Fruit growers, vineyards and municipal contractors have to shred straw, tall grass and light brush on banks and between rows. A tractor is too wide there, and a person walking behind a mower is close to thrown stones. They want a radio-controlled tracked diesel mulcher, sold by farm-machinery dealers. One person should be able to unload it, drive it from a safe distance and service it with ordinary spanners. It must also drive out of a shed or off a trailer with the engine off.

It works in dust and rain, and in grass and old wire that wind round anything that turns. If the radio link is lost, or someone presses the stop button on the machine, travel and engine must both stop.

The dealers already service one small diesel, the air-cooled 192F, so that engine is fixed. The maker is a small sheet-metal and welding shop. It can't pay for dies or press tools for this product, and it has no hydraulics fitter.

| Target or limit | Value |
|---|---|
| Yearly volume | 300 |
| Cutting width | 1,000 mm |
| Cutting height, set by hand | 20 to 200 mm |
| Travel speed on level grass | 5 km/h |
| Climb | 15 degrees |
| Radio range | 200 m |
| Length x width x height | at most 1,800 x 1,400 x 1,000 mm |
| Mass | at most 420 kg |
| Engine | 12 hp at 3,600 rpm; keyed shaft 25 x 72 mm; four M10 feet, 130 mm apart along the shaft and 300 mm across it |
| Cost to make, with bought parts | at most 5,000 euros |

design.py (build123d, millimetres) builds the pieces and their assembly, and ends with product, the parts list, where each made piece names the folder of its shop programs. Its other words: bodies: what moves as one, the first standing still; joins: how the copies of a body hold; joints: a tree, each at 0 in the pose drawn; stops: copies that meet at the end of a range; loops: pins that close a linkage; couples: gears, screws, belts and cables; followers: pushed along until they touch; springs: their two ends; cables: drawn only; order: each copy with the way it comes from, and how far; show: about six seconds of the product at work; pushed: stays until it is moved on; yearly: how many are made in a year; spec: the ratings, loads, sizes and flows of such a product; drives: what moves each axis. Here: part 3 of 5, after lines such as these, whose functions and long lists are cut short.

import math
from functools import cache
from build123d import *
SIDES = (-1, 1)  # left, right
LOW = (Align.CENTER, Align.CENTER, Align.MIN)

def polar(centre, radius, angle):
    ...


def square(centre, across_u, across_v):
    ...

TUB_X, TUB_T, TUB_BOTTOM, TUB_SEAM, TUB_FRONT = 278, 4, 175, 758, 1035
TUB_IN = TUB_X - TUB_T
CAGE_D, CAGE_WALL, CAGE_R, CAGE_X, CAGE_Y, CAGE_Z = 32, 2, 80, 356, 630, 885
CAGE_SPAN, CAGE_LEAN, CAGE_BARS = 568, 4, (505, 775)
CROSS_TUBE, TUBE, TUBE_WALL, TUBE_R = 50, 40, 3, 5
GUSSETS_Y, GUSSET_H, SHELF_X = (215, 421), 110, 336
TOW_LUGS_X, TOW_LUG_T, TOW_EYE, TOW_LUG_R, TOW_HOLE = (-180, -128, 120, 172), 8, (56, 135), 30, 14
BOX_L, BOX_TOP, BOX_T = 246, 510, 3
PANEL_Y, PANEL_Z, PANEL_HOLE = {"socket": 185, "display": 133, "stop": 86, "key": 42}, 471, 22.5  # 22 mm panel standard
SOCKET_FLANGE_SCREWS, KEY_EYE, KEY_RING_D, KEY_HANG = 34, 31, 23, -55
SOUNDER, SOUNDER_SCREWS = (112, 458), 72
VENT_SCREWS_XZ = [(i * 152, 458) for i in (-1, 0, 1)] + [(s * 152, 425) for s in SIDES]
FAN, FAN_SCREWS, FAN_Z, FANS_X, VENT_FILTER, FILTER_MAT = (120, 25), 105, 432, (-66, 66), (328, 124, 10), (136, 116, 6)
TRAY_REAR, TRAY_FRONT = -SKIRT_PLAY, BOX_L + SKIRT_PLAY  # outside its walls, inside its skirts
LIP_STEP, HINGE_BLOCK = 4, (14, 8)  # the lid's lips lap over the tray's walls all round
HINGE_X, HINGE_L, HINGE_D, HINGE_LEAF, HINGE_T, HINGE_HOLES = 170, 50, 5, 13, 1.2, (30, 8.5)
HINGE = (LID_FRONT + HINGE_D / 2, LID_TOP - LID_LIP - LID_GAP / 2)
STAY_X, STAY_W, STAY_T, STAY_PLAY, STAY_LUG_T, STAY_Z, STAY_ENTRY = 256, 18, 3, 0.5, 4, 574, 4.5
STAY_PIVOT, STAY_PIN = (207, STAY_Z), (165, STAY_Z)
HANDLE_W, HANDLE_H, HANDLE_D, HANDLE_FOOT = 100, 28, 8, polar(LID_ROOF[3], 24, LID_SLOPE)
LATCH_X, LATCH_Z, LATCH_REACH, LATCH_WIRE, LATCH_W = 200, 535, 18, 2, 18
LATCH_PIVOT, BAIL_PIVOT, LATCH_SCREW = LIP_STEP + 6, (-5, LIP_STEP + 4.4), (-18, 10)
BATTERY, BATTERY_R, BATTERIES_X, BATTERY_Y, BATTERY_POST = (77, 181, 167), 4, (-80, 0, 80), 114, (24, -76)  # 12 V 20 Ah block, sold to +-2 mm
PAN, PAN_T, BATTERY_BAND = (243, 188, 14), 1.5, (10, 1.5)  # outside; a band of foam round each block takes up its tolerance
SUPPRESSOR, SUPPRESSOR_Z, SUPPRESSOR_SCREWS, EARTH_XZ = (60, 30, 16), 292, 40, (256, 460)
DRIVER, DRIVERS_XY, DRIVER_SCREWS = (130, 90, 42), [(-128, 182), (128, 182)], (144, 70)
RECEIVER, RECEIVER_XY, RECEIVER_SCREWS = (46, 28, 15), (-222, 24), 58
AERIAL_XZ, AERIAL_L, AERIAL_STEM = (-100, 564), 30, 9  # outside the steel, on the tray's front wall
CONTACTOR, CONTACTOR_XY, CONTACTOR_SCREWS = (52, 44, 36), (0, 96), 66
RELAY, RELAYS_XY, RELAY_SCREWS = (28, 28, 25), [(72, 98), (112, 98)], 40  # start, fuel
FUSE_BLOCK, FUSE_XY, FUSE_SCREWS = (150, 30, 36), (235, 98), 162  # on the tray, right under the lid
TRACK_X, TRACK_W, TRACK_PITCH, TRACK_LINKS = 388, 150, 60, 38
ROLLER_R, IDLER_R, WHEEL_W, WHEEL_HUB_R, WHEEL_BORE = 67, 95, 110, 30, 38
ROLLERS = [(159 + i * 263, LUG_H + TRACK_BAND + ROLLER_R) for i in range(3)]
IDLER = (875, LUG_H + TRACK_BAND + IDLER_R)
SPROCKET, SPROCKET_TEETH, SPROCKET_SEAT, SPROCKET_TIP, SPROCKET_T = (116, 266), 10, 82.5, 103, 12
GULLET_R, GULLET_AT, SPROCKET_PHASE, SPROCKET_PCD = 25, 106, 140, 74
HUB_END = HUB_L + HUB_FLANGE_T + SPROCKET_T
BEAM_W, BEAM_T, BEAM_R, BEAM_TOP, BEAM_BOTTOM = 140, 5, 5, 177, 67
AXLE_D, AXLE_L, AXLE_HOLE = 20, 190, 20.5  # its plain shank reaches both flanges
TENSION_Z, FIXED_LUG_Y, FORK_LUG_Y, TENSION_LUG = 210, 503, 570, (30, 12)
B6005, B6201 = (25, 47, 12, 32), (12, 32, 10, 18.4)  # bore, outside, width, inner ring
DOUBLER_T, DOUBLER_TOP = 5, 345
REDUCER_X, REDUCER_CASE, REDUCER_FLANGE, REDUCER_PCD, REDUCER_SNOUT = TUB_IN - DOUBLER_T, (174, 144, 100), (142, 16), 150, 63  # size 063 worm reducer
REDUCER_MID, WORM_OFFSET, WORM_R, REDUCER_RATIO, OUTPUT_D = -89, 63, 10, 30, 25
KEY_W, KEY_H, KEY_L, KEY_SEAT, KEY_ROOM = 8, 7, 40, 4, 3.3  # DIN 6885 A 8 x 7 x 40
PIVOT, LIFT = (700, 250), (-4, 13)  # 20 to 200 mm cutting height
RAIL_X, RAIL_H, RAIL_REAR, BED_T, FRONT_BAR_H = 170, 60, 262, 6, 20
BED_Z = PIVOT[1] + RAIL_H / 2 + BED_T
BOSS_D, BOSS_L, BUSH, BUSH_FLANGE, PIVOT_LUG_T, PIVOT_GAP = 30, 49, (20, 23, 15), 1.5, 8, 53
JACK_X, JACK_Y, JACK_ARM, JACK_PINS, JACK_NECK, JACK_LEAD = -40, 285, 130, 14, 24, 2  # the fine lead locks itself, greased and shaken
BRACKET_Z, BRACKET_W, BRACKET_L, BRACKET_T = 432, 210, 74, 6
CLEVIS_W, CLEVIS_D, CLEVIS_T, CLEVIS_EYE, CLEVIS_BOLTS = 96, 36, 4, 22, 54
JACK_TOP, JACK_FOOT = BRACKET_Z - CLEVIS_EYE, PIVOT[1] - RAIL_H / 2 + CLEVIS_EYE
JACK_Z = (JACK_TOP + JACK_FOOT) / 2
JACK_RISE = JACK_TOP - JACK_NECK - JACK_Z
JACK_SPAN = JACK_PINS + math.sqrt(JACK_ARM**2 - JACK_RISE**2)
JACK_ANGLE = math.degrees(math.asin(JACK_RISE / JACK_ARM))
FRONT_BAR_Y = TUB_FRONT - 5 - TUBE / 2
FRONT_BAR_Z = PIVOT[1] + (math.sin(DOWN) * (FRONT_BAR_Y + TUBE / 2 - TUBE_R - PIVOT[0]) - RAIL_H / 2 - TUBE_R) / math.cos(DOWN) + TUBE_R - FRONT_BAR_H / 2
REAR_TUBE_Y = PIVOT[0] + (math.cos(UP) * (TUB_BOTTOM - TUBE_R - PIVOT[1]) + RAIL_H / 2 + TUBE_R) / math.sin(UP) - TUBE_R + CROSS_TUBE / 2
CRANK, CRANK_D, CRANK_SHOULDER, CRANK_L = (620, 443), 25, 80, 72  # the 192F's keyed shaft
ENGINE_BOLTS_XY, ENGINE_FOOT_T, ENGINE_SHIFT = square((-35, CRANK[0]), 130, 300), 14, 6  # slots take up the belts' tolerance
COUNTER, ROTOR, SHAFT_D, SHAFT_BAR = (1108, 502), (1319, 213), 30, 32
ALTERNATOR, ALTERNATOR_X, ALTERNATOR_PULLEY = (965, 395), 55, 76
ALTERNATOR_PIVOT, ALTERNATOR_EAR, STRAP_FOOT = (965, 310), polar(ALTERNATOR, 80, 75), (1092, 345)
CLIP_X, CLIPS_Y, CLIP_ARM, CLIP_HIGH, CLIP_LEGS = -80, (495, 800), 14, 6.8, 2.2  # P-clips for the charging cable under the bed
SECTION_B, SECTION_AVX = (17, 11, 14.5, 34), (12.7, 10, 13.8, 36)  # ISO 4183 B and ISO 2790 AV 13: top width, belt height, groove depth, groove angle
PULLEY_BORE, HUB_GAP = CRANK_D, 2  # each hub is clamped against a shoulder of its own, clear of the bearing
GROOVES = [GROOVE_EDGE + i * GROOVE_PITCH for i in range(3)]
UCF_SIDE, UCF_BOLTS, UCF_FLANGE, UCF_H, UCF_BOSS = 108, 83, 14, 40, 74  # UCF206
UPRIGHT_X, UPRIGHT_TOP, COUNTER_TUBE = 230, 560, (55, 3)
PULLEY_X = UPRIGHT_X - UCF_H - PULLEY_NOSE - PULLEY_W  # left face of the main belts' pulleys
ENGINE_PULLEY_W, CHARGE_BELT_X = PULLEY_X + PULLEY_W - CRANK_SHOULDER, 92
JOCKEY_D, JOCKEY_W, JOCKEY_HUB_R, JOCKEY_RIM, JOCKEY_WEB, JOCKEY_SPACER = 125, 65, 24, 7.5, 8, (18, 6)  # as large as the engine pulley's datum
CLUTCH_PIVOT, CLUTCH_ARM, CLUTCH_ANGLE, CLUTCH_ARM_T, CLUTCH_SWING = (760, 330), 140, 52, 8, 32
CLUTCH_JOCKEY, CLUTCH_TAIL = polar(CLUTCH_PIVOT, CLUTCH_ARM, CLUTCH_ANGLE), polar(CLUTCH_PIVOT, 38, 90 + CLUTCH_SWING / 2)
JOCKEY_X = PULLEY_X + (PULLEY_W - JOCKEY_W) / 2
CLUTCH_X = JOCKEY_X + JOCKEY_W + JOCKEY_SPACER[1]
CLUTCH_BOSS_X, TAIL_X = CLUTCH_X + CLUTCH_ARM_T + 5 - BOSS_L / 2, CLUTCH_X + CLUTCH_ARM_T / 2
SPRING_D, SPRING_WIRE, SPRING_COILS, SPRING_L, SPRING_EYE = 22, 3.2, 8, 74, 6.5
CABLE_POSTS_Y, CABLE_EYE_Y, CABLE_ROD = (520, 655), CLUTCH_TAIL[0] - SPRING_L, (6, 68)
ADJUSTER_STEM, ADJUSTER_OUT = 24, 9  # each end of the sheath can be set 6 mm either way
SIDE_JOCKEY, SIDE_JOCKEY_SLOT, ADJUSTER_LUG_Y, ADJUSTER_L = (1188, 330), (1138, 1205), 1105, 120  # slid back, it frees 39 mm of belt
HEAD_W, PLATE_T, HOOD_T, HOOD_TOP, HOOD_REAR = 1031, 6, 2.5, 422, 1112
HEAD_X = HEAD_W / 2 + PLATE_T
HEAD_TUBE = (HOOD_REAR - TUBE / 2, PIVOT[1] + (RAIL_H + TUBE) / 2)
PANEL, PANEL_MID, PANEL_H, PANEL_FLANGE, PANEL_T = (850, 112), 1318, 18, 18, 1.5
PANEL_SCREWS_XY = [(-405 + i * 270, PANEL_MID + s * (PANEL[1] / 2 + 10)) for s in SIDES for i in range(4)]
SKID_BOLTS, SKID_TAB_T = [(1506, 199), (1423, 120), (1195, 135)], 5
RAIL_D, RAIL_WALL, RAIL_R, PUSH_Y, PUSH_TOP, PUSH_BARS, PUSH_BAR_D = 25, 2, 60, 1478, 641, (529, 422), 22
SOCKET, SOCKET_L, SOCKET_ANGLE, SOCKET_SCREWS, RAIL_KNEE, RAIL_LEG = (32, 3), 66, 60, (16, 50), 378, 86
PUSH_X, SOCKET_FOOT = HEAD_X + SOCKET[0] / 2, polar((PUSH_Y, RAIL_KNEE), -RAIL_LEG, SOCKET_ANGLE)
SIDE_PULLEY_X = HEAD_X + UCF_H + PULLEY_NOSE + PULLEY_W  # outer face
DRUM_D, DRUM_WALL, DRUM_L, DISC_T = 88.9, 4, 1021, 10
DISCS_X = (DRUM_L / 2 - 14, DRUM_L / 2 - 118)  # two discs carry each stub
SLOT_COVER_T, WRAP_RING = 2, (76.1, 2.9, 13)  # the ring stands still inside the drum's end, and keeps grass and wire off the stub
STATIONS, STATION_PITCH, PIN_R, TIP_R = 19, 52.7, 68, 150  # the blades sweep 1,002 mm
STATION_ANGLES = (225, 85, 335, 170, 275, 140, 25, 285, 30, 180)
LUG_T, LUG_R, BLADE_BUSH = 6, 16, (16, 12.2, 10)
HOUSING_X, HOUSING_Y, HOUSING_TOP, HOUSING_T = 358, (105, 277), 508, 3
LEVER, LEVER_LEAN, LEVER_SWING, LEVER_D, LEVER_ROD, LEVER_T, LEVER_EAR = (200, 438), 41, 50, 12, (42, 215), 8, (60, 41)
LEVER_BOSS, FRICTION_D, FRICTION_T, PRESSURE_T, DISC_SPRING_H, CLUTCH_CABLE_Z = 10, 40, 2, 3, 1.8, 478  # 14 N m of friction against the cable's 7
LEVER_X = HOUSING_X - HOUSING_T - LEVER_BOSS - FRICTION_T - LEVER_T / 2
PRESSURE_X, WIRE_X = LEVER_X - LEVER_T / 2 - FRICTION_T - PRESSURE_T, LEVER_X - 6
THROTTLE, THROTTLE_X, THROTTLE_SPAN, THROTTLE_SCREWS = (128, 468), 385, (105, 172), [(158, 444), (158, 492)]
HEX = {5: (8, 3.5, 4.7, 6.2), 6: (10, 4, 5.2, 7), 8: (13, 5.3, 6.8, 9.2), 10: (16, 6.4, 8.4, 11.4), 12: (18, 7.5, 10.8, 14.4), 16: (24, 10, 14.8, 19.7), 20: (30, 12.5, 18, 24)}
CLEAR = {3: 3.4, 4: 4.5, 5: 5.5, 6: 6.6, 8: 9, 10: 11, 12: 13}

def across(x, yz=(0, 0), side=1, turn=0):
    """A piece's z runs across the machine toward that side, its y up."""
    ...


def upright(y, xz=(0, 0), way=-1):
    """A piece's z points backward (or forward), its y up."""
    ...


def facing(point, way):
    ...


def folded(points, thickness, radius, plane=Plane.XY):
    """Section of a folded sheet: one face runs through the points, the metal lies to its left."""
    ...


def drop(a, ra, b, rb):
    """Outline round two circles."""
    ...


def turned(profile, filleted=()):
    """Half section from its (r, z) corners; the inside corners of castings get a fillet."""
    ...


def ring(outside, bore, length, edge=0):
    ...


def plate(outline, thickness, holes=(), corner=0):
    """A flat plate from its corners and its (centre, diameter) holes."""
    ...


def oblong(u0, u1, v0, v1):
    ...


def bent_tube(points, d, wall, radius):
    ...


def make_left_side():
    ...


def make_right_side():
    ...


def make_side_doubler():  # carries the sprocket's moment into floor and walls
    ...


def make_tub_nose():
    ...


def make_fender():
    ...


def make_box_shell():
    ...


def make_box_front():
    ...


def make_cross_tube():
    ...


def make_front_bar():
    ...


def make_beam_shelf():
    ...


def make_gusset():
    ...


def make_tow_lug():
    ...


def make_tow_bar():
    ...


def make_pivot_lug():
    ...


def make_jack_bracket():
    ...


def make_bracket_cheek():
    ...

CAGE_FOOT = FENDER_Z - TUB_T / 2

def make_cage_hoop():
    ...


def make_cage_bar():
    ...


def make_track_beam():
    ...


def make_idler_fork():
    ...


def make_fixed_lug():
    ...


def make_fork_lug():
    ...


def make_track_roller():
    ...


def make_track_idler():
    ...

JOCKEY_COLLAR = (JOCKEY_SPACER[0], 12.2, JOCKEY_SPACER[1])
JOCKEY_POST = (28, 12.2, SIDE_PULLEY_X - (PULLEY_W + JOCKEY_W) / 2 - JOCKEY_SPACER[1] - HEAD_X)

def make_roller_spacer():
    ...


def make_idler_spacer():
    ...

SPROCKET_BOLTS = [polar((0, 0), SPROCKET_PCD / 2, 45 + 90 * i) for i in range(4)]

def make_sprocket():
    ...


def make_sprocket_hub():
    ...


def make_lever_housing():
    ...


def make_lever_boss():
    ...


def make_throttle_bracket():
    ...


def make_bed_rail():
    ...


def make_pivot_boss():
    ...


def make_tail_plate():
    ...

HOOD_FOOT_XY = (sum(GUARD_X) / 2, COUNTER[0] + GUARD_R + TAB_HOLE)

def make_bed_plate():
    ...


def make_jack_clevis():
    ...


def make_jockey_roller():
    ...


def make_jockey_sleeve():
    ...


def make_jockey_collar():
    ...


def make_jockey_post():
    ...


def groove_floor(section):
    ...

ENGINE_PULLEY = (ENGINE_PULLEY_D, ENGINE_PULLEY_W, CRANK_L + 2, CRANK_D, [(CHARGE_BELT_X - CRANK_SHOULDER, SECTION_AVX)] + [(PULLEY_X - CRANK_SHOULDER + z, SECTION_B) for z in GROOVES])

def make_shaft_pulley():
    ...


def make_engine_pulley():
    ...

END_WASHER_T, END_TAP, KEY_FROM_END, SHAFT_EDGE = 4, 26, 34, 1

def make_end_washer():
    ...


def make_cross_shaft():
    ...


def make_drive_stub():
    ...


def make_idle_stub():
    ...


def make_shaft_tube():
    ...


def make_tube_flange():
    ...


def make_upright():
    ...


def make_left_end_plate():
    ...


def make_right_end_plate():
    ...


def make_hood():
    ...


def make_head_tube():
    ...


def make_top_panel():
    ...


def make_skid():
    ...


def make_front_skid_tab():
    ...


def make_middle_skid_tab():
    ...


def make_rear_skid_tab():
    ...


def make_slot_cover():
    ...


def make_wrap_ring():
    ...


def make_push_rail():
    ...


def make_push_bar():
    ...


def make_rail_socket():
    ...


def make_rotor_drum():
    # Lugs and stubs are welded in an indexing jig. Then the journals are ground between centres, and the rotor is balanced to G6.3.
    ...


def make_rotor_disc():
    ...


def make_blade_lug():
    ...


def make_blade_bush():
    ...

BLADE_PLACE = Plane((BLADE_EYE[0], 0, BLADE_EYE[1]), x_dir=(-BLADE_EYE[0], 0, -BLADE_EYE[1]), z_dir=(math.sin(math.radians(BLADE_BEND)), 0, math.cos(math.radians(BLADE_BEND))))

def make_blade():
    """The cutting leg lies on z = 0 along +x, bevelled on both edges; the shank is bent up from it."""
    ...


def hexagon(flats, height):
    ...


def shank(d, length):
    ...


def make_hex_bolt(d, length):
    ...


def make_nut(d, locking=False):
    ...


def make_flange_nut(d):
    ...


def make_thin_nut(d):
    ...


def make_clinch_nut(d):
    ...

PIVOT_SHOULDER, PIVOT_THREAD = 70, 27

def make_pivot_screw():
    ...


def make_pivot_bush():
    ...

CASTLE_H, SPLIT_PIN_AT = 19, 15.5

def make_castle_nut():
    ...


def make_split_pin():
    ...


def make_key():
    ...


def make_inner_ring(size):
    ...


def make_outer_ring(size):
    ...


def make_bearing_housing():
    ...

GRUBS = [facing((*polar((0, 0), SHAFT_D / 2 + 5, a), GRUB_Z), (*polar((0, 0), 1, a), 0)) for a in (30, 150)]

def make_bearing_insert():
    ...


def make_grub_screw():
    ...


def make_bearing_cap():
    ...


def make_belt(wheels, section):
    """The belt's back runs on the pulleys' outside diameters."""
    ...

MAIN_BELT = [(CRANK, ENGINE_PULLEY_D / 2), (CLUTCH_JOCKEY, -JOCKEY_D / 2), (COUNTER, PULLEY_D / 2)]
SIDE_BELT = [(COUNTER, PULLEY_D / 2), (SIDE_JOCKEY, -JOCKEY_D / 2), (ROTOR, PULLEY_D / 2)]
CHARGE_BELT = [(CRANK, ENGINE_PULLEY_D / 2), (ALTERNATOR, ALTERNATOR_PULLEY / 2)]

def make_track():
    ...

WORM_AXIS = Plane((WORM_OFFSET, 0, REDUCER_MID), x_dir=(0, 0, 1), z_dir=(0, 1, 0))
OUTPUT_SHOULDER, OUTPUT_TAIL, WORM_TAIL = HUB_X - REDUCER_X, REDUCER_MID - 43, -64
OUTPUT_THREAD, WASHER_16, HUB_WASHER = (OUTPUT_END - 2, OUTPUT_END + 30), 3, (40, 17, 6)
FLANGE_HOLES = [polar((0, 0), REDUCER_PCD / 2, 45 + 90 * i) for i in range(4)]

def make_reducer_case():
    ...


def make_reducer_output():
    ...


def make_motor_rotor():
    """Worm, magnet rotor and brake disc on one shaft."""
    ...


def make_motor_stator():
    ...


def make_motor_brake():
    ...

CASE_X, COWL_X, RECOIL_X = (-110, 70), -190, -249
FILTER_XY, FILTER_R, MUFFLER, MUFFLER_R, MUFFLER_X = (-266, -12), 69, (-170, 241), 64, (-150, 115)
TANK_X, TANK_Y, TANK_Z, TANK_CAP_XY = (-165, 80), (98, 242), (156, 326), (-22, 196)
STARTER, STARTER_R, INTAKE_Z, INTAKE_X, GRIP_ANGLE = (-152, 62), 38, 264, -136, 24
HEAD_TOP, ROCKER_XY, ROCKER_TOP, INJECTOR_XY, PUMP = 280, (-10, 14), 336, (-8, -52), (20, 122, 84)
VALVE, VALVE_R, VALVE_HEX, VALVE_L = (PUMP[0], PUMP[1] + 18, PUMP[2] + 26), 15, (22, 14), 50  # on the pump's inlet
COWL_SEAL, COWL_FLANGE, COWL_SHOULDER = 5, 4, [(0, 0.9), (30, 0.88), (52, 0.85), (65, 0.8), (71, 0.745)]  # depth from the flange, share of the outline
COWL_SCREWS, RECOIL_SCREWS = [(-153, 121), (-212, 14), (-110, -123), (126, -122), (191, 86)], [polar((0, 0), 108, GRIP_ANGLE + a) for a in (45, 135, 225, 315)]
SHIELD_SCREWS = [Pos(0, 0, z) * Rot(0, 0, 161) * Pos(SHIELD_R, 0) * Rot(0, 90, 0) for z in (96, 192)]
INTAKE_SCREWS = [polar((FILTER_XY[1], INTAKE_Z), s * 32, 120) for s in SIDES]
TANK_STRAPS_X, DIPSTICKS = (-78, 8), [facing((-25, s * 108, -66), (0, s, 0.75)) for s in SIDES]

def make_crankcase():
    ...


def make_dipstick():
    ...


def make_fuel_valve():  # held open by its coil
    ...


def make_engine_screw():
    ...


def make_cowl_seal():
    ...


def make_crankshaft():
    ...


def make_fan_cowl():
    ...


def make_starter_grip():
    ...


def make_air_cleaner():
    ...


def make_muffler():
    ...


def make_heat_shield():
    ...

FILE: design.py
def make_fuel_tank():
    size = [b - a for a, b in (TANK_X, TANK_Y, TANK_Z)]
    middle = tuple((a + b) / 2 for a, b in (TANK_X, TANK_Y, TANK_Z))
    with BuildPart() as part:
        with Locations(middle):
            Box(*size)
        fillet(part.edges(), 24)
        with BuildSketch(Plane.XZ.offset(-TANK_Y[0] - 36)), Locations((middle[0], middle[2])):  # seam
            RectangleRounded(size[0] + 10, size[2] + 10, 29)
        extrude(amount=3)
        with BuildSketch(Plane.XZ.offset(-TANK_Y[1])), Locations((middle[0], middle[2])):  # dished front
            RectangleRounded(134, 78, 8)
        extrude(amount=1.5, mode=Mode.SUBTRACT)
        with BuildSketch(*[Plane.YZ.offset(x) for x in (TANK_X[0] - 2, TANK_X[1] - 1)]), Locations((middle[1] + 22, middle[2])):  # swaged ends
            RectangleRounded(44, 84, 6)
        extrude(amount=3)
    return part.part


def make_tank_strap():
    seam, top = TANK_Y[0] + 34, TANK_Z[1]
    with BuildPart() as part:
        extrude(folded([(seam + 14, top), (seam + 14, top + 16), (TANK_Y[0] - 10, top + 16), (TANK_Y[0] - 25, HEAD_TOP + 14), (TANK_Y[0] - 25, HEAD_TOP - 18)], 3, 4, Plane.YZ), amount=24, dir=(1, 0, 0))
    return part.part


def make_fuel_cap():
    with BuildPart() as part:
        with Locations((*TANK_CAP_XY, TANK_Z[1])):
            Cylinder(22, 12, align=LOW)
            with Locations((0, 0, 12)):
                Cylinder(33, 22, align=LOW)
        fillet(part.edges().group_by(Axis.Z)[-1], 6)
        with Locations((*TANK_CAP_XY, TANK_Z[1] + 23)), PolarLocations(37, 10):
            Cylinder(7, 30, mode=Mode.SUBTRACT)
    return part.part


def make_decompression_lever():
    with BuildPart() as part:
        with BuildSketch(Plane.YZ.offset(28)):
            add(drop((30, ROCKER_TOP + 5), 5, (40, ROCKER_TOP + 26), 8))
        extrude(amount=-10)
    return part.part


def make_starter_motor():
    with BuildPart() as part:
        with Locations(across(CASE_X[0], STARTER)):
            Cylinder(STARTER_R - 2, 160, align=LOW)
            with Locations((0, 0, 160)):
                Cone(STARTER_R, STARTER_R - 8, 10, align=LOW)
                Cylinder(15, 16, align=LOW)
                with PolarLocations(23, 2, start_angle=60):
                    Cylinder(4.5, 14, align=LOW)
            with Locations((-14, 52, 0)):  # solenoid and its stud
                Cylinder(23, 105, align=LOW)
                Cylinder(4, 120, align=LOW)
    return part.part


ALTERNATOR_EARS = [((p[0] - ALTERNATOR[0], p[1] - ALTERNATOR[1]), r, deep, hole) for p, r, deep, hole in ((ALTERNATOR_PIVOT, 14, 30, 10.2), (ALTERNATOR_EAR, 11, 14, 8))]


def make_alternator():
    with BuildPart() as part:
        revolve(turned([(8.6, 8), (24, 8), (40, 0), (62, -14), (62, -112), (54, -140), (0, -140), (0, -130), (8.6, -130)]), Axis.Z)
        for ear, r, deep, hole in ALTERNATOR_EARS:
            with BuildSketch():
                add(drop((0.45 * ear[0], 0.45 * ear[1]), r + 4, ear, r))
                with Locations(ear):
                    Circle(hole / 2, mode=Mode.SUBTRACT)
            extrude(amount=-deep)
    return part.part


def make_alternator_rotor():
    r, mid, top, low = ALTERNATOR_PULLEY / 2, CHARGE_BELT_X - ALTERNATOR_X, SECTION_AVX[0] / 2, groove_floor(SECTION_AVX) / 2
    with BuildPart() as part:
        revolve(turned([(0, -129.8), (8.5, -129.8), (8.5, 8.2), (14, 8.2), (14, mid - 10), (r, mid - 10), (r, mid - top), (r - SECTION_AVX[2], mid - low), (r - SECTION_AVX[2], mid + low), (r, mid + top), (r, mid + 10), (11, mid + 10), (11, mid + 18), (0, mid + 18)]), Axis.Z)
    return part.part


# ---------------------------------------------------------------- scissor jack


def make_jack_saddle():
    """Swings on its sleeve along x; two pins below it take the arms."""
    with BuildPart() as part:
        Cylinder(9, CLEVIS_W - 2 * CLEVIS_T - 1, rotation=(0, 90, 0))
        with BuildSketch(Plane.XZ):
            Polygon((-16, 0), (-JACK_PINS - 9, -JACK_NECK), (-JACK_PINS - 5, -JACK_NECK - 9), (JACK_PINS + 5, -JACK_NECK - 9), (JACK_PINS + 9, -JACK_NECK), (16, 0), align=None)
        extrude(amount=8, both=True)
        with BuildSketch(Plane.XZ), Locations(*[(s * JACK_PINS, -JACK_NECK) for s in SIDES]):
            Circle(5)
        extrude(amount=19, both=True)
        with Locations(across(0)):
            Hole(5.1)
    return part.part


def make_jack_arm(inside):
    """A pressed channel along x, with its back toward +z."""
    with BuildPart() as part:
        with BuildSketch(Plane.XZ):
            add(drop((0, 0), 12, (JACK_ARM, 0), 12))
            with Locations((0, 0), (JACK_ARM, 0)):
                Circle(5.1, mode=Mode.SUBTRACT)
        extrude(amount=inside / 2 + 2.5, both=True)
        with BuildSketch(Plane.XZ):
            Polygon((-20, -20), (JACK_ARM + 20, -20), (JACK_ARM + 20, 20), (JACK_ARM - 34, 20), (JACK_ARM - 34, 9.5), (22, 9.5), (22, 20), (-20, 20), align=None)
        extrude(amount=inside / 2, both=True, mode=Mode.SUBTRACT)
    return part.part


SPINDLE_L, SPINDLE_THREAD, THRUST_SEAT, THRUST_BEARING, SPINDLE_HEX = 300, 150, 12.5, (26, 12.1, 9), (17, 13)  # bearing 51101 and hexagon


def make_jack_trunnion(bore, seat=0):
    with BuildPart() as part:
        Cylinder(10, 20, rotation=(90, 0, 0))
        Cylinder(5, 38, rotation=(90, 0, 0))
        if seat:
            Cylinder(9, seat, rotation=(0, 90, 0), align=LOW)
        with Locations(across(0)):
            Hole(bore / 2)
    return part.part


def make_jack_spindle():
    """Through the collar along -z. A 17 mm spanner, which needs 60 degrees of swing, sets the height; the eye takes a hook for running it light."""
    shoulder = THRUST_SEAT + THRUST_BEARING[2]
    with BuildPart() as part:
        revolve(turned([(0, -SPINDLE_L), (6, -SPINDLE_L), (6, -14), (9, -14), (9, -10.1), (6, -10.1), (6, shoulder + SPINDLE_HEX[1] + 4), (0, shoulder + SPINDLE_HEX[1] + 4)]), Axis.Z)
        with Locations((0, 0, shoulder)):
            add(hexagon(*SPINDLE_HEX))
        with Locations((0, 0, shoulder + SPINDLE_HEX[1] + 18)):
            Torus(14, 3.5, rotation=(90, 0, 0))
    return part.part


# ---------------------------------------------------------------- electrics and fittings

POST_H = 10


def make_battery():
    with BuildPart() as part:
        with BuildSketch():
            RectangleRounded(*BATTERY[:2], BATTERY_R)
        extrude(amount=BATTERY[2])
        chamfer(part.edges().group_by(Axis.Z)[0], 1.5)
        with Locations(*[(s * BATTERY_POST[0], BATTERY_POST[1], BATTERY[2]) for s in SIDES]):
            Cylinder(6, POST_H, align=LOW)
    return part.part


def make_battery_band():
    width, thickness = BATTERY_BAND
    with BuildPart() as part:
        with BuildSketch():
            RectangleRounded(BATTERY[0] + 2 * thickness, BATTERY[1] + 2 * thickness, BATTERY_R + thickness)
            RectangleRounded(*BATTERY[:2], BATTERY_R, mode=Mode.SUBTRACT)
        extrude(amount=width)
    return part.part


def footed_unit(size, feet, holes, ribs=0):
    with BuildPart() as part:
        add(plate(oblong(-feet[0] / 2, feet[0] / 2, -feet[1] / 2, feet[1] / 2), 3, [(p, CLEAR[4]) for p in holes], corner=3))
        with BuildSketch():
            RectangleRounded(*size[:2], 3)
        extrude(amount=size[2])
        if ribs:
            with Locations((0, 0, size[2])), GridLocations(0, size[1] / (ribs + 1), 1, ribs):
                Box(size[0], 4, 14, mode=Mode.SUBTRACT)
    return part.part


def make_motor_driver():
    return footed_unit(DRIVER, (DRIVER_SCREWS[0] + 12, DRIVER[1]), square((0, 0), *DRIVER_SCREWS), ribs=9)


def two_footed(size, screws, width):
    return footed_unit(size, (screws + 12, width), [(s * screws / 2, 0) for s in SIDES])


def make_receiver():
    return two_footed(RECEIVER, RECEIVER_SCREWS, 16)


def make_aerial():
    with BuildPart() as part:
        add(hexagon(HEX[6][0], 3))
        revolve(turned([(0, -AERIAL_STEM), (3, -AERIAL_STEM), (3, 3), (4.5, 3), (3.5, AERIAL_L - 1.5), (2, AERIAL_L), (0, AERIAL_L)]), Axis.Z)
    return part.part


def make_contactor():
    with BuildPart() as part:
        add(two_footed(CONTACTOR, CONTACTOR_SCREWS, 24))
        with Locations(*[facing((0, s * CONTACTOR[1] / 2, 28), (0, s, 0)) for s in SIDES]):
            Cylinder(4, POST_H, align=LOW)
    return part.part


def make_relay():
    return two_footed(RELAY, RELAY_SCREWS, 14)


def make_fuse_block():
    return two_footed(FUSE_BLOCK, FUSE_SCREWS, 20)


def make_surge_suppressor():
    with BuildPart() as part:
        with BuildSketch():
            RectangleRounded(*SUPPRESSOR[:2], 5)
        extrude(amount=SUPPRESSOR[2])
        with GridLocations(SUPPRESSOR_SCREWS, 0, 2, 1):
            Hole(5 / 2, 15)
    return part.part


FAN_BORE, FAN_HUB = 116, 44
FAN_SCREWS_XZ = [p for x in FANS_X for p in square((x, FAN_Z), FAN_SCREWS, FAN_SCREWS)]


def make_vent_filter():
    with BuildPart() as part:
        with BuildSketch(), Locations((0, FAN_Z)):
            RectangleRounded(*VENT_FILTER[:2], 5)
        extrude(amount=VENT_FILTER[2])
        with BuildSketch(), Locations(*[(s * (FILTER_MAT[0] / 2 + 6), FAN_Z) for s in SIDES]):  # the mats that fill these pockets are left out
            Rectangle(*FILTER_MAT[:2])
        extrude(amount=FILTER_MAT[2], mode=Mode.SUBTRACT)
        for spots, d in (([(x, FAN_Z) for x in FANS_X], FAN_BORE - 4), (VENT_SCREWS_XZ, 5), (FAN_SCREWS_XZ, 4)):
            with Locations(*spots):
                Hole(d / 2)
    return part.part


def make_fan():
    with BuildPart() as part:
        with BuildSketch():  # frame, struts and hub; the impeller is left out
            RectangleRounded(FAN[0], FAN[0], 6)
            Circle(FAN_BORE / 2, mode=Mode.SUBTRACT)
            Circle(FAN_HUB / 2)
            with PolarLocations(0, 2, start_angle=45, angular_range=180):
                Rectangle(FAN_BORE + 4, 3)
            with GridLocations(FAN_SCREWS, FAN_SCREWS, 2, 2):
                Circle(CLEAR[4] / 2, mode=Mode.SUBTRACT)
        extrude(amount=FAN[1])
    return part.part


def make_sounder():
    with BuildPart() as part:
        with BuildSketch():
            SlotOverall(SOUNDER_SCREWS + 14, 16)
        extrude(amount=8)
        Cylinder(31, 22, align=LOW)
        with GridLocations(SOUNDER_SCREWS, 0, 2, 1):
            Hole(4 / 2)
    return part.part


PANEL_DEPTH, STOP_STROKE = 40, 4


def panel_unit(front):
    """A 22 mm panel unit: its front stands on z = 0, its barrel and terminals reach behind."""
    with BuildPart() as part:
        revolve(turned([(0, -PANEL_DEPTH), (9.5, -PANEL_DEPTH), (9.5, -16), (11, -16), (11, 0), *front]), Axis.Z)
    return part.part


def make_charging_socket():
    with BuildPart() as part:
        add(panel_unit([(14, 0), (14, 2), (13, 2), (13, 11), (11, 13), (0, 13)]))
        with BuildSketch():
            SlotOverall(SOCKET_FLANGE_SCREWS + 10, 14)
            with GridLocations(SOCKET_FLANGE_SCREWS, 0, 2, 1):
                Circle(CLEAR[3] / 2, mode=Mode.SUBTRACT)
        extrude(amount=2)
    return part.part


def make_charge_display():
    return panel_unit([(17, 0), (17, 5), (15, 8), (12, 8), (12, 6), (0, 6)])


def make_stop_body():
    return panel_unit([(15, 0), (15, 10), (13, 13), (7.1, 13), (7.1, 1), (0, 1)])


def make_stop_mushroom():
    with BuildPart() as part:
        revolve(turned([(0, 1 + STOP_STROKE), (7, 1 + STOP_STROKE), (7, 13 + STOP_STROKE), (12, 13 + STOP_STROKE), (19, 22), (19, 29), (15, 33), (0, 35)]), Axis.Z)
    return part.part


def make_key_switch():
    return panel_unit([(15, 0), (15, 9), (6.1, 9), (6.1, 1), (0, 1)])


def make_start_key():
    """Its head is the switch's weather cap."""
    with BuildPart() as part:
        revolve(turned([(0, 1), (6, 1), (6, 9.2), (15.2, 9.2), (15.2, 2), (18, 2), (18, 14), (0, 14)], [(18, 14)]), Axis.Z)
        with BuildSketch(Plane.XZ), Locations((0, 24)):
            RectangleRounded(26, 28, 9)
            with Locations((0, KEY_EYE - 24)):
                Circle(2.5, mode=Mode.SUBTRACT)
        extrude(amount=2.5, both=True)
    return part.part


def make_key_ring():
    with BuildPart() as part:
        Torus(KEY_RING_D / 2, 0.7)
    return part.part


def make_panel_nut():
    with BuildPart() as part:
        add(hexagon(27, 5))
        Hole(11)
    return part.part


def make_handle():
    with BuildPart() as part:
        add(bent_tube([(-HANDLE_W / 2, 0, 0), (-HANDLE_W / 2, 0, HANDLE_H), (HANDLE_W / 2, 0, HANDLE_H), (HANDLE_W / 2, 0, 0)], HANDLE_D, 0, 12))
        with GridLocations(HANDLE_W, 0, 2, 1):
            Hole(5 / 2, 11)
    return part.part


def make_hinge_leaf(side):  # the pin runs along x; the lower leaf holds it
    knuckle = HINGE_L / 3
    with BuildPart() as part:
        with BuildSketch(Plane.XY.offset(-HINGE_D / 2)):
            Rectangle(HINGE_L, HINGE_LEAF, align=(Align.CENTER, Align.MIN if side > 0 else Align.MAX))
            with Locations(*[(s * HINGE_HOLES[0] / 2, side * HINGE_HOLES[1]) for s in SIDES]):
                Circle(CLEAR[3] / 2, mode=Mode.SUBTRACT)
        extrude(amount=HINGE_T)
        Cylinder(HINGE_D / 2, HINGE_L, rotation=(0, 90, 0))
        with Locations(*[(s * knuckle, 0) for s in (SIDES if side > 0 else (0,))]):
            Box(knuckle + 0.2, HINGE_D + 1.6, HINGE_D + 1, mode=Mode.SUBTRACT)
        Cylinder(1.3 + 0.05 * (side > 0), HINGE_L, rotation=(0, 90, 0), mode=Mode.SUBTRACT if side > 0 else Mode.ADD)
    return part.part


# Toggle latch: its back lies on z = 0 and it pulls along y
def make_latch_base():
    with BuildPart() as part:
        with BuildSketch():
            Polygon(*oblong(-3.8, 3.8, LATCH_SCREW[0], 3), align=None)
            with Locations((0, LATCH_SCREW[0])):
                SlotCenterToCenter(2 * LATCH_SCREW[1], 8)
                with GridLocations(2 * LATCH_SCREW[1], 0, 2, 1):
                    Circle(CLEAR[3] / 2, mode=Mode.SUBTRACT)
        extrude(amount=1)
        with BuildSketch(Plane.YZ):
            with Locations((0, LATCH_PIVOT / 2 + 1.25)):
                RectangleRounded(5, LATCH_PIVOT + 2, 2)
        extrude(amount=3.8, both=True)
        with Locations((0, 0, LATCH_PIVOT)):
            Cylinder(1.25, 11.6, rotation=(0, 90, 0))
    return part.part


def make_latch_lever():
    top, low = LATCH_PIVOT + 4.6, LATCH_PIVOT - 4
    with BuildPart() as part:
        with BuildSketch(Plane.YZ):
            Polygon((3.6, LATCH_PIVOT + 2), (1, top), (-30, top), (-30, top - 2), (-7, low), (1, low), (3.6, low + 2), align=None)
            for centre, d in (((0, LATCH_PIVOT), 2.6), (BAIL_PIVOT, LATCH_WIRE + 0.1)):
                with Locations(centre):
                    Circle(d / 2, mode=Mode.SUBTRACT)
        extrude(amount=5, both=True)
        with BuildSketch(Plane.YZ):
            Polygon((10, 0), (10, 20), (-1, 20), (-1, top - 1), (-40, top - 1), (-40, 0), align=None)
        extrude(amount=4, both=True, mode=Mode.SUBTRACT)
    return part.part


def make_latch_bail():
    x, (y, z) = (LATCH_W - LATCH_WIRE) / 2, BAIL_PIVOT
    return bent_tube([(-4, y, z), (-x, y, z), (-x, LATCH_REACH, z), (x, LATCH_REACH, z), (x, y, z), (4, y, z)], LATCH_WIRE, 0, 1.6)


def make_latch_catch():
    line = LATCH_REACH - LATCH_WIRE / 2 - 0.3
    with BuildPart() as part:
        extrude(folded([(line + 2.2, LIP_STEP + 8.4), (line - 1, LIP_STEP + 6), (line - 1, LIP_STEP), (line + 10, LIP_STEP)], 1, 0.5, Plane.YZ), amount=4.5, both=True)
    return part.part


KNOB_L, KNOB_THREAD = 62, 24


def make_lever_knob():
    with BuildPart() as part:
        revolve(turned([(LEVER_D / 2, 0), (9.5, 0), (14.5, KNOB_L - 9), (12, KNOB_L - 2), (0, KNOB_L), (0, KNOB_THREAD + 2), (LEVER_D / 2, KNOB_THREAD + 2)]), Axis.Z)
    return part.part


def make_throttle_base():
    ears = [(y - THROTTLE[0], z - THROTTLE[1]) for y, z in THROTTLE_SCREWS]
    with BuildPart() as part:
        add(plate(oblong(-18, 37, -31, 31), 2, [(p, CLEAR[4]) for p in ears], corner=4))
        Cylinder(27, 8, align=LOW)
        Cylinder(4, 16, align=LOW)
    return part.part


def make_throttle_lever():
    with BuildPart() as part:
        revolve(turned([(4.05, 8), (22, 8), (22, 14), (14, 22), (5, 23), (5, 25), (3, 26.5), (0, 27), (0, 16.1), (4.05, 16.1)]), Axis.Z)
        with BuildSketch(Plane.XY.offset(9)):
            add(drop(polar((0, 0), 18, 115), 6, polar((0, 0), 54, 115), 8))
        extrude(amount=9)
    return part.part


def make_cable_adjuster():
    with BuildPart() as part:
        add(hexagon(10, 5))
        Cylinder(4.5, 14, align=LOW)
        revolve(shank(6, ADJUSTER_STEM), Axis.Z)
        Hole(1.5)
    return part.part


def make_cable_end():  # swaged onto the wire, which leaves along z
    with BuildPart() as part:
        Cylinder(CABLE_ROD[0] / 2, CABLE_ROD[1], align=LOW)
        Cylinder(SPRING_EYE, CLUTCH_ARM_T, rotation=(0, 90, 0))
        with Locations(across(0)):
            Hole(6 / 2)
    return part.part

# ---------------------------------------------------------------- assembly

HERE = Location()
BEAM_OUT, BEAM_IN = TRACK_X + BEAM_W / 2, TRACK_X - BEAM_W / 2
WHEELS = [(s, yz) for s in SIDES for yz in ROLLERS + [IDLER]]
THRUST_NUTS = [upright(FIXED_LUG_Y + TENSION_LUG[1] + 0.2, (s * TRACK_X, TENSION_Z), 1) for s in SIDES]
GEARMOTORS = [across(s * REDUCER_X, SPROCKET, s) for s in SIDES]
SPROCKET_TURN = [180 - SPROCKET_PHASE, SPROCKET_PHASE]
OUTPUTS = [place * Rot(0, 0, turn) for place, turn in zip(GEARMOTORS, SPROCKET_TURN)]
HUBS = [place * Pos(0, 0, OUTPUT_SHOULDER) for place in OUTPUTS]
ENGINE, SHIELD = Pos(0, *CRANK), across(MUFFLER_X[0] + 6, MUFFLER)
ENGINE_SCREWS = [
    *[across(x, p, -1) for x, places in ((CASE_X[0] - COWL_SEAL - COWL_FLANGE, COWL_SCREWS), (COWL_X - 3, RECOIL_SCREWS), (INTAKE_X - 8, INTAKE_SCREWS)) for p in places],
    *[SHIELD * screw for screw in SHIELD_SCREWS],
    *[Pos(ROCKER_XY[0] + s * 24, ROCKER_XY[1] - 12, ROCKER_TOP) for s in SIDES],
]
BEARING_UNITS = [(-HEAD_X, ROTOR, -1), (HEAD_X, ROTOR, 1), (UPRIGHT_X, COUNTER, -1), (HEAD_X, COUNTER, 1)]
SHAFT_PULLEYS = [(PULLEY_X, COUNTER, -1), (SIDE_PULLEY_X, COUNTER, 1), (SIDE_PULLEY_X, ROTOR, 1)]  # outer faces
PULLEY_ENDS = [(CRANK_SHOULDER + ENGINE_PULLEY[2], CRANK, 1), *SHAFT_PULLEYS]
SIDE_JOCKEY_X = HEAD_X + JOCKEY_POST[2]
JOCKEYS = [across(JOCKEY_X, CLUTCH_JOCKEY), across(SIDE_JOCKEY_X + JOCKEY_COLLAR[2], SIDE_JOCKEY)]
FLAILS = [(k * STATION_PITCH, STATION_ANGLES[abs(k)]) for k in range(-(STATIONS // 2), STATIONS // 2 + 1)]  # x, angle
FLAIL_PINS = [across(x, ROTOR, turn=turn) * Pos(PIN_R, 0) * Rot(180 * (x > 0), 0, 0) for x, turn in FLAILS]  # bolts come out toward the middle
LUG_GAP = BLADE_BUSH[2] / 2
SKID_X = HEAD_X + SKID_TAB_T / 2
SOCKETS = [Plane((s * PUSH_X, *SOCKET_FOOT), x_dir=(0, *polar((0, 0), 1, SOCKET_ANGLE + 90)), z_dir=(0, *polar((0, 0), 1, SOCKET_ANGLE))).location for s in SIDES]
LATCHES = [upright(TRAY_REAR, (s * LATCH_X, LATCH_Z)) for s in SIDES]
HINGES = [upright(HINGE[0], (s * HINGE_X, HINGE[1]), 1) for s in SIDES]
STAY_HEADS = [across(STAY_X - STAY_T - STAY_PLAY, p, -1) for p in (STAY_PIVOT, STAY_PIN)]
FANS_Y = BOX_L - BOX_T - VENT_FILTER[2]
PANEL_AT = {name: across(-TUB_X, (y, PANEL_Z), -1) for name, y in PANEL_Y.items()}
KEY_RING, SPARE_KEY_EYE = (polar((PANEL_Y["key"], PANEL_Z), reach, KEY_HANG) for reach in (KEY_RING_D / 2, KEY_RING_D))
LEVER_PLACE = across(LEVER_X, LEVER, turn=90 + LEVER_LEAN)
ROD_PLACE = LEVER_PLACE * Pos(LEVER_ROD[0], 0) * Rot(0, 90, 0)
SPRING_ENDS = [(TAIL_X, y, CLUTCH_TAIL[1]) for y in (CLUTCH_TAIL[0], CABLE_EYE_Y)]
SHEATH_WALLS = [(upright(HOUSING_Y[1], (WIRE_X, CLUTCH_CABLE_Z), 1), HOUSING_T), (upright(CABLE_POSTS_Y[0], (TAIL_X, CLUTCH_TAIL[1])), PLATE_T)]
PIVOTS = [(-RAIL_X, PIVOT, -1), (RAIL_X, PIVOT, 1), (CLUTCH_BOSS_X, CLUTCH_PIVOT, 1)]  # middle of the boss, and the side of the nut
CLEVISES = [Pos(JACK_X, JACK_Y, BRACKET_Z) * Rot(180, 0, 0), Pos(JACK_X, JACK_Y, JACK_FOOT - CLEVIS_EYE)]
CABLE_CLIPS = [Pos(CLIP_X, y, BED_Z - BED_T) * Rot(0, 180, 0) for y in CLIPS_Y]
TAIL_Z = JACK_FOOT - CLEVIS_EYE - 10
PIVOT_FACE = PIVOT_GAP / 2 + PIVOT_LUG_T


def jack_arm_place(side, up):
    pin = (JACK_X + side * JACK_PINS, JACK_Y, JACK_Z + up * JACK_RISE)
    along, back = polar((0, 0), 1, -JACK_ANGLE), polar((0, 0), 1, 90 - JACK_ANGLE)
    return Plane(pin, x_dir=(side * along[0], 0, up * along[1]), z_dir=(side * back[0], 0, up * back[1])).location


def key_on(x, axis):
    return Pos(x, axis[0], axis[1] + PULLEY_BORE / 2 - KEY_SEAT)


def copies(piece, places):
    return [place * piece for place in places]


if __name__ == "__main__":
    assembly = Compound(children=[
        across(-TUB_X) * make_left_side(),  # Left side-1
        across(TUB_IN) * make_right_side(),  # Right side-1
        *copies(make_side_doubler(), [across(-TUB_IN), across(REDUCER_X)]),  # Side doubler
        *copies(make_tub_nose(), [across(-TUB_X), across(TUB_IN)]),  # Tub nose
        *copies(make_fender(), [Pos(0, 0, CAGE_FOOT) * Rot(0, turn, 0) for turn in (180, 0)]),  # Fender
        HERE * make_box_shell(),  # Box shell-1
        upright(BOX_L) * make_box_front(),  # Box front-1
        *copies(make_cross_tube(), [across(0, (y, TUB_BOTTOM - CROSS_TUBE / 2)) for y in (REAR_TUBE_Y, PIVOT[0])]),  # Cross tube
        across(0, (FRONT_BAR_Y, FRONT_BAR_Z)) * make_front_bar(),  # Front bar-1
        *copies(make_track_beam(), [Pos(s * TRACK_X, 0) for s in SIDES]),  # Track beam
        *copies(make_beam_shelf(), [Pos(x, 0, BEAM_TOP) for x in (-SHELF_X, TUB_X)]),  # Beam shelf
        *copies(make_gusset(), [upright(y + s * TUB_T / 2, (s * TUB_X, BEAM_TOP + TUB_T), -s) for s in SIDES for y in GUSSETS_Y]),  # Gusset
        *copies(make_fixed_lug(), [upright(FIXED_LUG_Y, (s * TRACK_X, 0), 1) for s in SIDES]),  # Fixed lug
        *copies(make_tow_lug(), [across(x) for x in TOW_LUGS_X]),  # Tow lug
        upright(TOW_EYE[0] - TOW_LUG_R + TOW_LUG_T + 2) * make_tow_bar(),  # Tow bar-1
        *copies(make_pivot_lug(), [across(s * RAIL_X + x) for s in SIDES for x in (-PIVOT_FACE, PIVOT_GAP / 2)]),  # Pivot lug
        Pos(JACK_X, 0, BRACKET_Z) * make_jack_bracket(),  # Jack bracket-1
        *copies(make_bracket_cheek(), [across(JACK_X + x) for x in (-BRACKET_W / 2, BRACKET_W / 2 - BRACKET_T)]),  # Bracket cheek
        *copies(make_cage_hoop(), [Pos(s * CAGE_X, CAGE_Y) for s in SIDES]),  # Cage hoop
        *copies(make_cage_bar(), [Pos(0, y, CAGE_Z) * Rot(90, 0, 0) for y in CAGE_BARS]),  # Cage bar
        HERE * make_lever_housing(),  # Lever housing-1
        across(HOUSING_X - HOUSING_T, LEVER, -1) * make_lever_boss(),  # Lever boss-1
        HERE * make_throttle_bracket(),  # Throttle bracket-1
        # running gear
        *copies(make_track_roller(), [across(s * TRACK_X, yz) for s in SIDES for yz in ROLLERS]),  # Track roller
        *copies(make_track_idler(), [across(s * TRACK_X, IDLER) for s in SIDES]),  # Track idler
        *copies(make_outer_ring(B6005), [across(s * TRACK_X + e * WHEEL_W / 2, yz, -e) for s, yz in WHEELS for e in SIDES]),  # Wheel bearing outer
        *copies(make_inner_ring(B6005), [across(s * TRACK_X + e * WHEEL_W / 2, yz, -e) for s, yz in WHEELS for e in SIDES]),  # Wheel bearing inner
        *copies(make_roller_spacer(), [across(s * TRACK_X, yz, e) for s in SIDES for yz in ROLLERS for e in SIDES]),  # Roller spacer
        *copies(make_idler_spacer(), [across(s * TRACK_X, IDLER, e) for s in SIDES for e in SIDES]),  # Idler spacer
        *copies(make_hex_bolt(AXLE_D, AXLE_L), [across(s * BEAM_OUT, yz, s, 20) for s, yz in WHEELS]),  # Axle bolt
        *copies(make_nut(AXLE_D, True), [across(s * BEAM_IN, yz, -s) for s, yz in WHEELS]),  # Axle nut
        *copies(make_idler_fork(), [Pos(s * TRACK_X, 0) for s in SIDES]),  # Idler fork
        *copies(make_fork_lug(), [upright(FORK_LUG_Y, (s * TRACK_X, 0), 1) for s in SIDES]),  # Fork lug
        *copies(make_hex_bolt(12, 160), [upright(FIXED_LUG_Y, (s * TRACK_X, TENSION_Z)) for s in SIDES]),  # Tension screw
        *copies(make_nut(12), THRUST_NUTS),  # Thrust nut
        *copies(make_thin_nut(12), [place * Pos(0, 0, HEX[12][2]) for place in THRUST_NUTS]),  # Thrust jam nut

        *copies(make_nut(12), [upright(FORK_LUG_Y + TENSION_LUG[1], (s * TRACK_X, TENSION_Z), 1) for s in SIDES]),  # Tension lock nut
        *copies(make_reducer_case(), GEARMOTORS),  # Reducer case
        *copies(make_reducer_output(), OUTPUTS),  # Reducer output
        *copies(make_motor_rotor(), [g * WORM_AXIS.location for g in GEARMOTORS]),  # Motor rotor
        *copies(make_motor_stator(), [g * WORM_AXIS.location for g in GEARMOTORS]),  # Motor stator
        *copies(make_motor_brake(), [g * WORM_AXIS.location for g in GEARMOTORS]),  # Motor brake
        *copies(make_hex_bolt(10, 25), [g * Pos(*p, DOUBLER_T + TUB_T) for g in GEARMOTORS for p in FLANGE_HOLES]),  # Reducer bolt
        *copies(make_key(), [h * Plane((OUTPUT_D / 2 - KEY_SEAT, 0, 28), x_dir=(0, 0, 1), z_dir=(1, 0, 0)).location for h in HUBS]),  # Hub key
        *copies(make_sprocket_hub(), HUBS),  # Sprocket hub
        *copies(make_sprocket(), [h * Pos(0, 0, HUB_END - SPROCKET_T) for h in HUBS]),  # Sprocket
        *copies(make_hex_bolt(10, 25), [h * Pos(*p, HUB_END) for h in HUBS for p in SPROCKET_BOLTS]),  # Sprocket bolt
        *copies(ring(*HUB_WASHER), [h * Pos(0, 0, HUB_END) for h in HUBS]),  # Hub washer
        *copies(make_castle_nut(), [h * Pos(0, 0, HUB_END + HUB_WASHER[2]) for h in HUBS]),  # Castle nut
        *copies(make_split_pin(), [h * Pos(0, 0, HUB_END + HUB_WASHER[2] + SPLIT_PIN_AT) for h in HUBS]),  # Split pin
        *copies(make_track(), [across(s * TRACK_X) for s in SIDES]),  # Track
        # bed and jack
        *copies(make_bed_rail(), [upright(RAIL_REAR, (s * RAIL_X, PIVOT[1]), 1) for s in SIDES]),  # Bed rail
        *copies(make_pivot_boss(), [across(x - BOSS_L / 2, yz) for x, yz, _ in PIVOTS]),  # Pivot boss
        *copies(make_pivot_bush(), [across(x + e * BOSS_L / 2, yz, e) for x, yz, _ in PIVOTS for e in SIDES]),  # Pivot bush
        *copies(make_pivot_screw(), [across(x - s * PIVOT_FACE, yz, -s) for x, yz, s in PIVOTS]),  # Pivot screw
        *copies(ring(30, 17, WASHER_16), [across(x + s * (PIVOT_SHOULDER - PIVOT_FACE), yz, s) for x, yz, s in PIVOTS]),  # Pivot washer
        *copies(make_nut(16, True), [across(x + s * (PIVOT_SHOULDER + WASHER_16 - PIVOT_FACE), yz, s) for x, yz, s in PIVOTS]),  # Pivot nut
        Pos(0, 0, TAIL_Z) * make_tail_plate(),  # Tail plate-1
        Pos(0, 0, BED_Z - BED_T) * make_bed_plate(),  # Bed plate-1
        *copies(make_jack_clevis(), CLEVISES),  # Jack clevis
        *copies(make_hex_bolt(8, 25), [c * Pos(s * CLEVIS_BOLTS / 2, 0, CLEVIS_T) for c in CLEVISES for s in SIDES]),  # Clevis bolt
        *copies(make_nut(8, True), [c * Pos(s * CLEVIS_BOLTS / 2, 0, -t) * Rot(180, 0, 0) for c, t in zip(CLEVISES, (BRACKET_T, 10)) for s in SIDES]),  # Clevis nut
        *copies(make_hex_bolt(10, 110), [across(JACK_X + CLEVIS_W / 2, (JACK_Y, z)) for z in (JACK_TOP, JACK_FOOT)]),  # Jack pin
        *copies(make_nut(10, True), [across(JACK_X - CLEVIS_W / 2, (JACK_Y, z), -1) for z in (JACK_TOP, JACK_FOOT)]),  # Jack pin nut
        *copies(make_jack_saddle(), [Pos(JACK_X, JACK_Y, JACK_TOP), Pos(JACK_X, JACK_Y, JACK_FOOT) * Rot(180, 0, 0)]),  # Jack saddle
        *copies(make_jack_arm(21), [jack_arm_place(s, 1) for s in SIDES]),  # Jack upper arm
        *copies(make_jack_arm(27), [jack_arm_place(s, -1) for s in SIDES]),  # Jack lower arm
        Pos(JACK_X - JACK_SPAN, JACK_Y, JACK_Z) * make_jack_trunnion(12),  # Jack nut-1
        Pos(JACK_X + JACK_SPAN, JACK_Y, JACK_Z) * make_jack_trunnion(12.2, THRUST_SEAT),  # Jack collar-1
        across(JACK_X + JACK_SPAN + THRUST_SEAT, (JACK_Y, JACK_Z)) * ring(*THRUST_BEARING),  # Jack thrust bearing-1
        across(JACK_X + JACK_SPAN, (JACK_Y, JACK_Z)) * make_jack_spindle(),  # Jack spindle-1
        # head
        HERE * make_hood(),  # Hood-1
        across(-HEAD_X) * make_left_end_plate(),  # Left end plate-1
        across(HEAD_W / 2) * make_right_end_plate(),  # Right end plate-1
        across(0, HEAD_TUBE) * make_head_tube(),  # Head tube-1
        across(UPRIGHT_X) * make_upright(),  # Upright-1
        *copies(make_rail_socket(), SOCKETS),  # Rail socket
        *copies(make_nut(8), [p * across(SOCKET[0] / 2, (0, z)) for p in SOCKETS for z in SOCKET_SCREWS]),  # Socket nut
        *copies(make_hex_bolt(8, 25), [p * across(RAIL_D / 2 + 25, (0, z)) for p in SOCKETS for z in SOCKET_SCREWS]),  # Rail screw
        HERE * make_push_rail(),  # Push rail-1
        *copies(make_push_bar(), [Pos(0, PUSH_Y, z) for z in PUSH_BARS]),  # Push bar
        Pos(0, PANEL_MID, HOOD_TOP) * make_top_panel(),  # Top panel-1
        *copies(make_hex_bolt(5, 8), [Pos(*p, HOOD_TOP + PANEL_T) for p in PANEL_SCREWS_XY]),  # Panel screw
        *copies(make_clinch_nut(5), [facing((*p, HOOD_TOP - HOOD_T), (0, 0, -1)) for p in PANEL_SCREWS_XY]),  # Hood nut
        facing((*HOOD_FOOT_XY, HOOD_TOP - HOOD_T), (0, 0, -1)) * make_clinch_nut(6),  # Guard nut-1
        *copies(make_skid(), [across(s * SKID_X) for s in SIDES]),  # Skid
        *copies(make_front_skid_tab(), [across(s * SKID_X) for s in SIDES]),  # Front skid tab
        *copies(make_middle_skid_tab(), [across(s * SKID_X) for s in SIDES]),  # Middle skid tab
        *copies(make_rear_skid_tab(), [across(s * SKID_X) for s in SIDES]),  # Rear skid tab
        *copies(make_hex_bolt(10, 30), [across(s * HEAD_W / 2, p, -s) for s in SIDES for p in SKID_BOLTS]),  # Skid bolt
        *copies(make_nut(10, True), [across(s * (HEAD_X + SKID_TAB_T), p, s) for s in SIDES for p in SKID_BOLTS]),  # Skid nut
        *copies(make_slot_cover(), [across(s * HEAD_W / 2, ROTOR, -s) for s in SIDES]),  # Slot cover
        *copies(make_wrap_ring(), [across(s * (HEAD_W / 2 - SLOT_COVER_T), ROTOR, -s) for s in SIDES]),  # Wrap ring
        *copies(make_bearing_housing(), [across(*unit) for unit in BEARING_UNITS]),  # Bearing housing
        *copies(make_bearing_insert(), [across(*unit) for unit in BEARING_UNITS]),  # Bearing insert
        *copies(make_grub_screw(), [across(*unit) * grub for unit in BEARING_UNITS for grub in GRUBS]),  # Grub screw
        across(*BEARING_UNITS[0]) * make_bearing_cap(),  # Bearing cap-1
        *copies(make_hex_bolt(10, 40), [across(s * (HEAD_W / 2 - SLOT_COVER_T), p, -s) for s in SIDES for p in square(ROTOR, UCF_BOLTS, UCF_BOLTS)]),  # Rotor bearing bolt
        *copies(make_nut(10, True), [across(s * (HEAD_X + UCF_FLANGE), p, s) for s in SIDES for p in square(ROTOR, UCF_BOLTS, UCF_BOLTS)]),  # Rotor bearing nut
        *copies(make_hex_bolt(10, 40), [across(x + s * UCF_FLANGE, p, s) for x, _, s in BEARING_UNITS[2:] for p in square(COUNTER, UCF_BOLTS, UCF_BOLTS)]),  # Shaft bearing bolt
        *copies(make_nut(10, True), [across(x - 2 * s * PLATE_T, p, -s) for x, _, s in BEARING_UNITS[2:] for p in square(COUNTER, UCF_BOLTS, UCF_BOLTS)]),  # Shaft bearing nut
        Pos(0, *ROTOR) * make_idle_stub(),  # Idle stub-1
        Pos(0, *ROTOR) * make_drive_stub(),  # Drive stub-1
        across(-DRUM_L / 2, ROTOR) * make_rotor_drum(),  # Rotor drum-1
        *copies(make_rotor_disc(), [across(s * x, ROTOR, -s) for s in SIDES for x in DISCS_X]),  # Rotor disc
        *copies(make_blade_lug(), [across(x + dx, ROTOR, turn=turn) for x, turn in FLAILS for dx in (-LUG_GAP - LUG_T, LUG_GAP)]),  # Blade lug
        *copies(make_blade(), [p * Rot(flip, 0, 0) * Pos(0, 0, 0.3) * BLADE_PLACE.location.inverse() for p in FLAIL_PINS for flip in (0, 180)]),  # Blade
        *copies(make_blade_bush(), [p * Pos(0, 0, -LUG_GAP) for p in FLAIL_PINS]),  # Blade bush
        *copies(make_hex_bolt(12, 40), [p * Pos(0, 0, LUG_GAP + LUG_T) for p in FLAIL_PINS]),  # Blade bolt
        *copies(make_nut(12, True), [p * Pos(0, 0, -LUG_GAP - LUG_T) * Rot(180, 0, 0) for p in FLAIL_PINS]),  # Blade nut
        # engine and belts
        ENGINE * make_crankcase(),  # Crankcase-1
        across(0, CRANK) * make_crankshaft(),  # Crankshaft-1
        *copies(make_dipstick(), [ENGINE * place for place in DIPSTICKS]),  # Dipstick
        ENGINE * make_cowl_seal(),  # Cowl seal-1
        ENGINE * make_fan_cowl(),  # Fan cowl-1
        ENGINE * make_starter_grip(),  # Starter grip-1
        ENGINE * make_air_cleaner(),  # Air cleaner-1
        ENGINE * make_muffler(),  # Muffler-1
        ENGINE * SHIELD * make_heat_shield(),  # Heat shield-1
        *copies(make_engine_screw(), [ENGINE * place for place in ENGINE_SCREWS]),  # Engine screw
        ENGINE * make_fuel_tank(),  # Fuel tank-1
        *copies(make_tank_strap(), [ENGINE * Pos(x, 0) for x in TANK_STRAPS_X]),  # Tank strap
        ENGINE * make_fuel_cap(),  # Fuel cap-1
        ENGINE * make_decompression_lever(),  # Decompression lever-1
        ENGINE * make_starter_motor(),  # Starter motor-1
        ENGINE * facing(VALVE, (0, 1, 0)) * make_fuel_valve(),  # Fuel valve-1
        *copies(make_hex_bolt(10, 35), [Pos(*p, BED_Z + ENGINE_FOOT_T) for p in ENGINE_BOLTS_XY]),  # Engine bolt
        *copies(make_flange_nut(10), [facing((*p, BED_Z - BED_T), (0, 0, -1)) for p in ENGINE_BOLTS_XY]),  # Engine nut
        across(CRANK_SHOULDER, CRANK, turn=90) * make_engine_pulley(),  # Engine pulley-1
        *copies(make_shaft_pulley(), [across(x, yz, -s, 90) for x, yz, s in SHAFT_PULLEYS]),  # Shaft pulley
        *copies(make_key(), [key_on(x - s * (KEY_FROM_END + 2), yz) for x, yz, s in PULLEY_ENDS]),  # Pulley key
        *copies(make_end_washer(), [across(*end) for end in PULLEY_ENDS]),  # End washer
        *copies(make_hex_bolt(10, 25), [across(*end) * Pos(0, 0, END_WASHER_T) for end in PULLEY_ENDS]),  # End bolt
        Pos(0, *COUNTER) * make_cross_shaft(),  # Cross shaft-1
        across(UPRIGHT_X + 2 * PLATE_T, COUNTER) * make_shaft_tube(),  # Shaft tube-1
        *copies(make_tube_flange(), [across(x, COUNTER) for x in (UPRIGHT_X + PLATE_T, HEAD_W / 2 - PLATE_T)]),  # Tube flange
        *copies(make_belt(MAIN_BELT, SECTION_B), [across(PULLEY_X + z) for z in GROOVES]),  # Main belt
        *copies(make_belt(SIDE_BELT, SECTION_B), [across(SIDE_PULLEY_X - z) for z in GROOVES]),  # Side belt
        across(CHARGE_BELT_X) * make_belt(CHARGE_BELT, SECTION_AVX),  # Charge belt-1
        *copies(make_jockey_roller(), JOCKEYS),  # Jockey roller
        *copies(make_outer_ring(B6201), [j * Pos(0, 0, z) for j in JOCKEYS for z in (0, JOCKEY_W - B6201[2])]),  # Jockey bearing outer
        *copies(make_inner_ring(B6201), [j * Pos(0, 0, z) for j in JOCKEYS for z in (0, JOCKEY_W - B6201[2])]),  # Jockey bearing inner
        *copies(make_jockey_sleeve(), [j * Pos(0, 0, B6201[2]) for j in JOCKEYS]),  # Jockey sleeve
        *copies(make_jockey_collar(), [j * Pos(0, 0, z) for j in JOCKEYS for z in (-JOCKEY_COLLAR[2], JOCKEY_W)]),  # Jockey collar
        across(HEAD_X, SIDE_JOCKEY) * make_jockey_post(),  # Jockey post-1
        across(JOCKEY_X - JOCKEY_COLLAR[2], CLUTCH_JOCKEY, -1) * make_hex_bolt(12, 100),  # Clutch jockey bolt-1
        JOCKEYS[1] * Pos(0, 0, JOCKEY_W + JOCKEY_COLLAR[2]) * make_hex_bolt(12, 140),  # Side jockey bolt-1
        *copies(make_flange_nut(12), [across(CLUTCH_X + CLUTCH_ARM_T, CLUTCH_JOCKEY), across(HEAD_W / 2, SIDE_JOCKEY, -1)]),  # Jockey nut
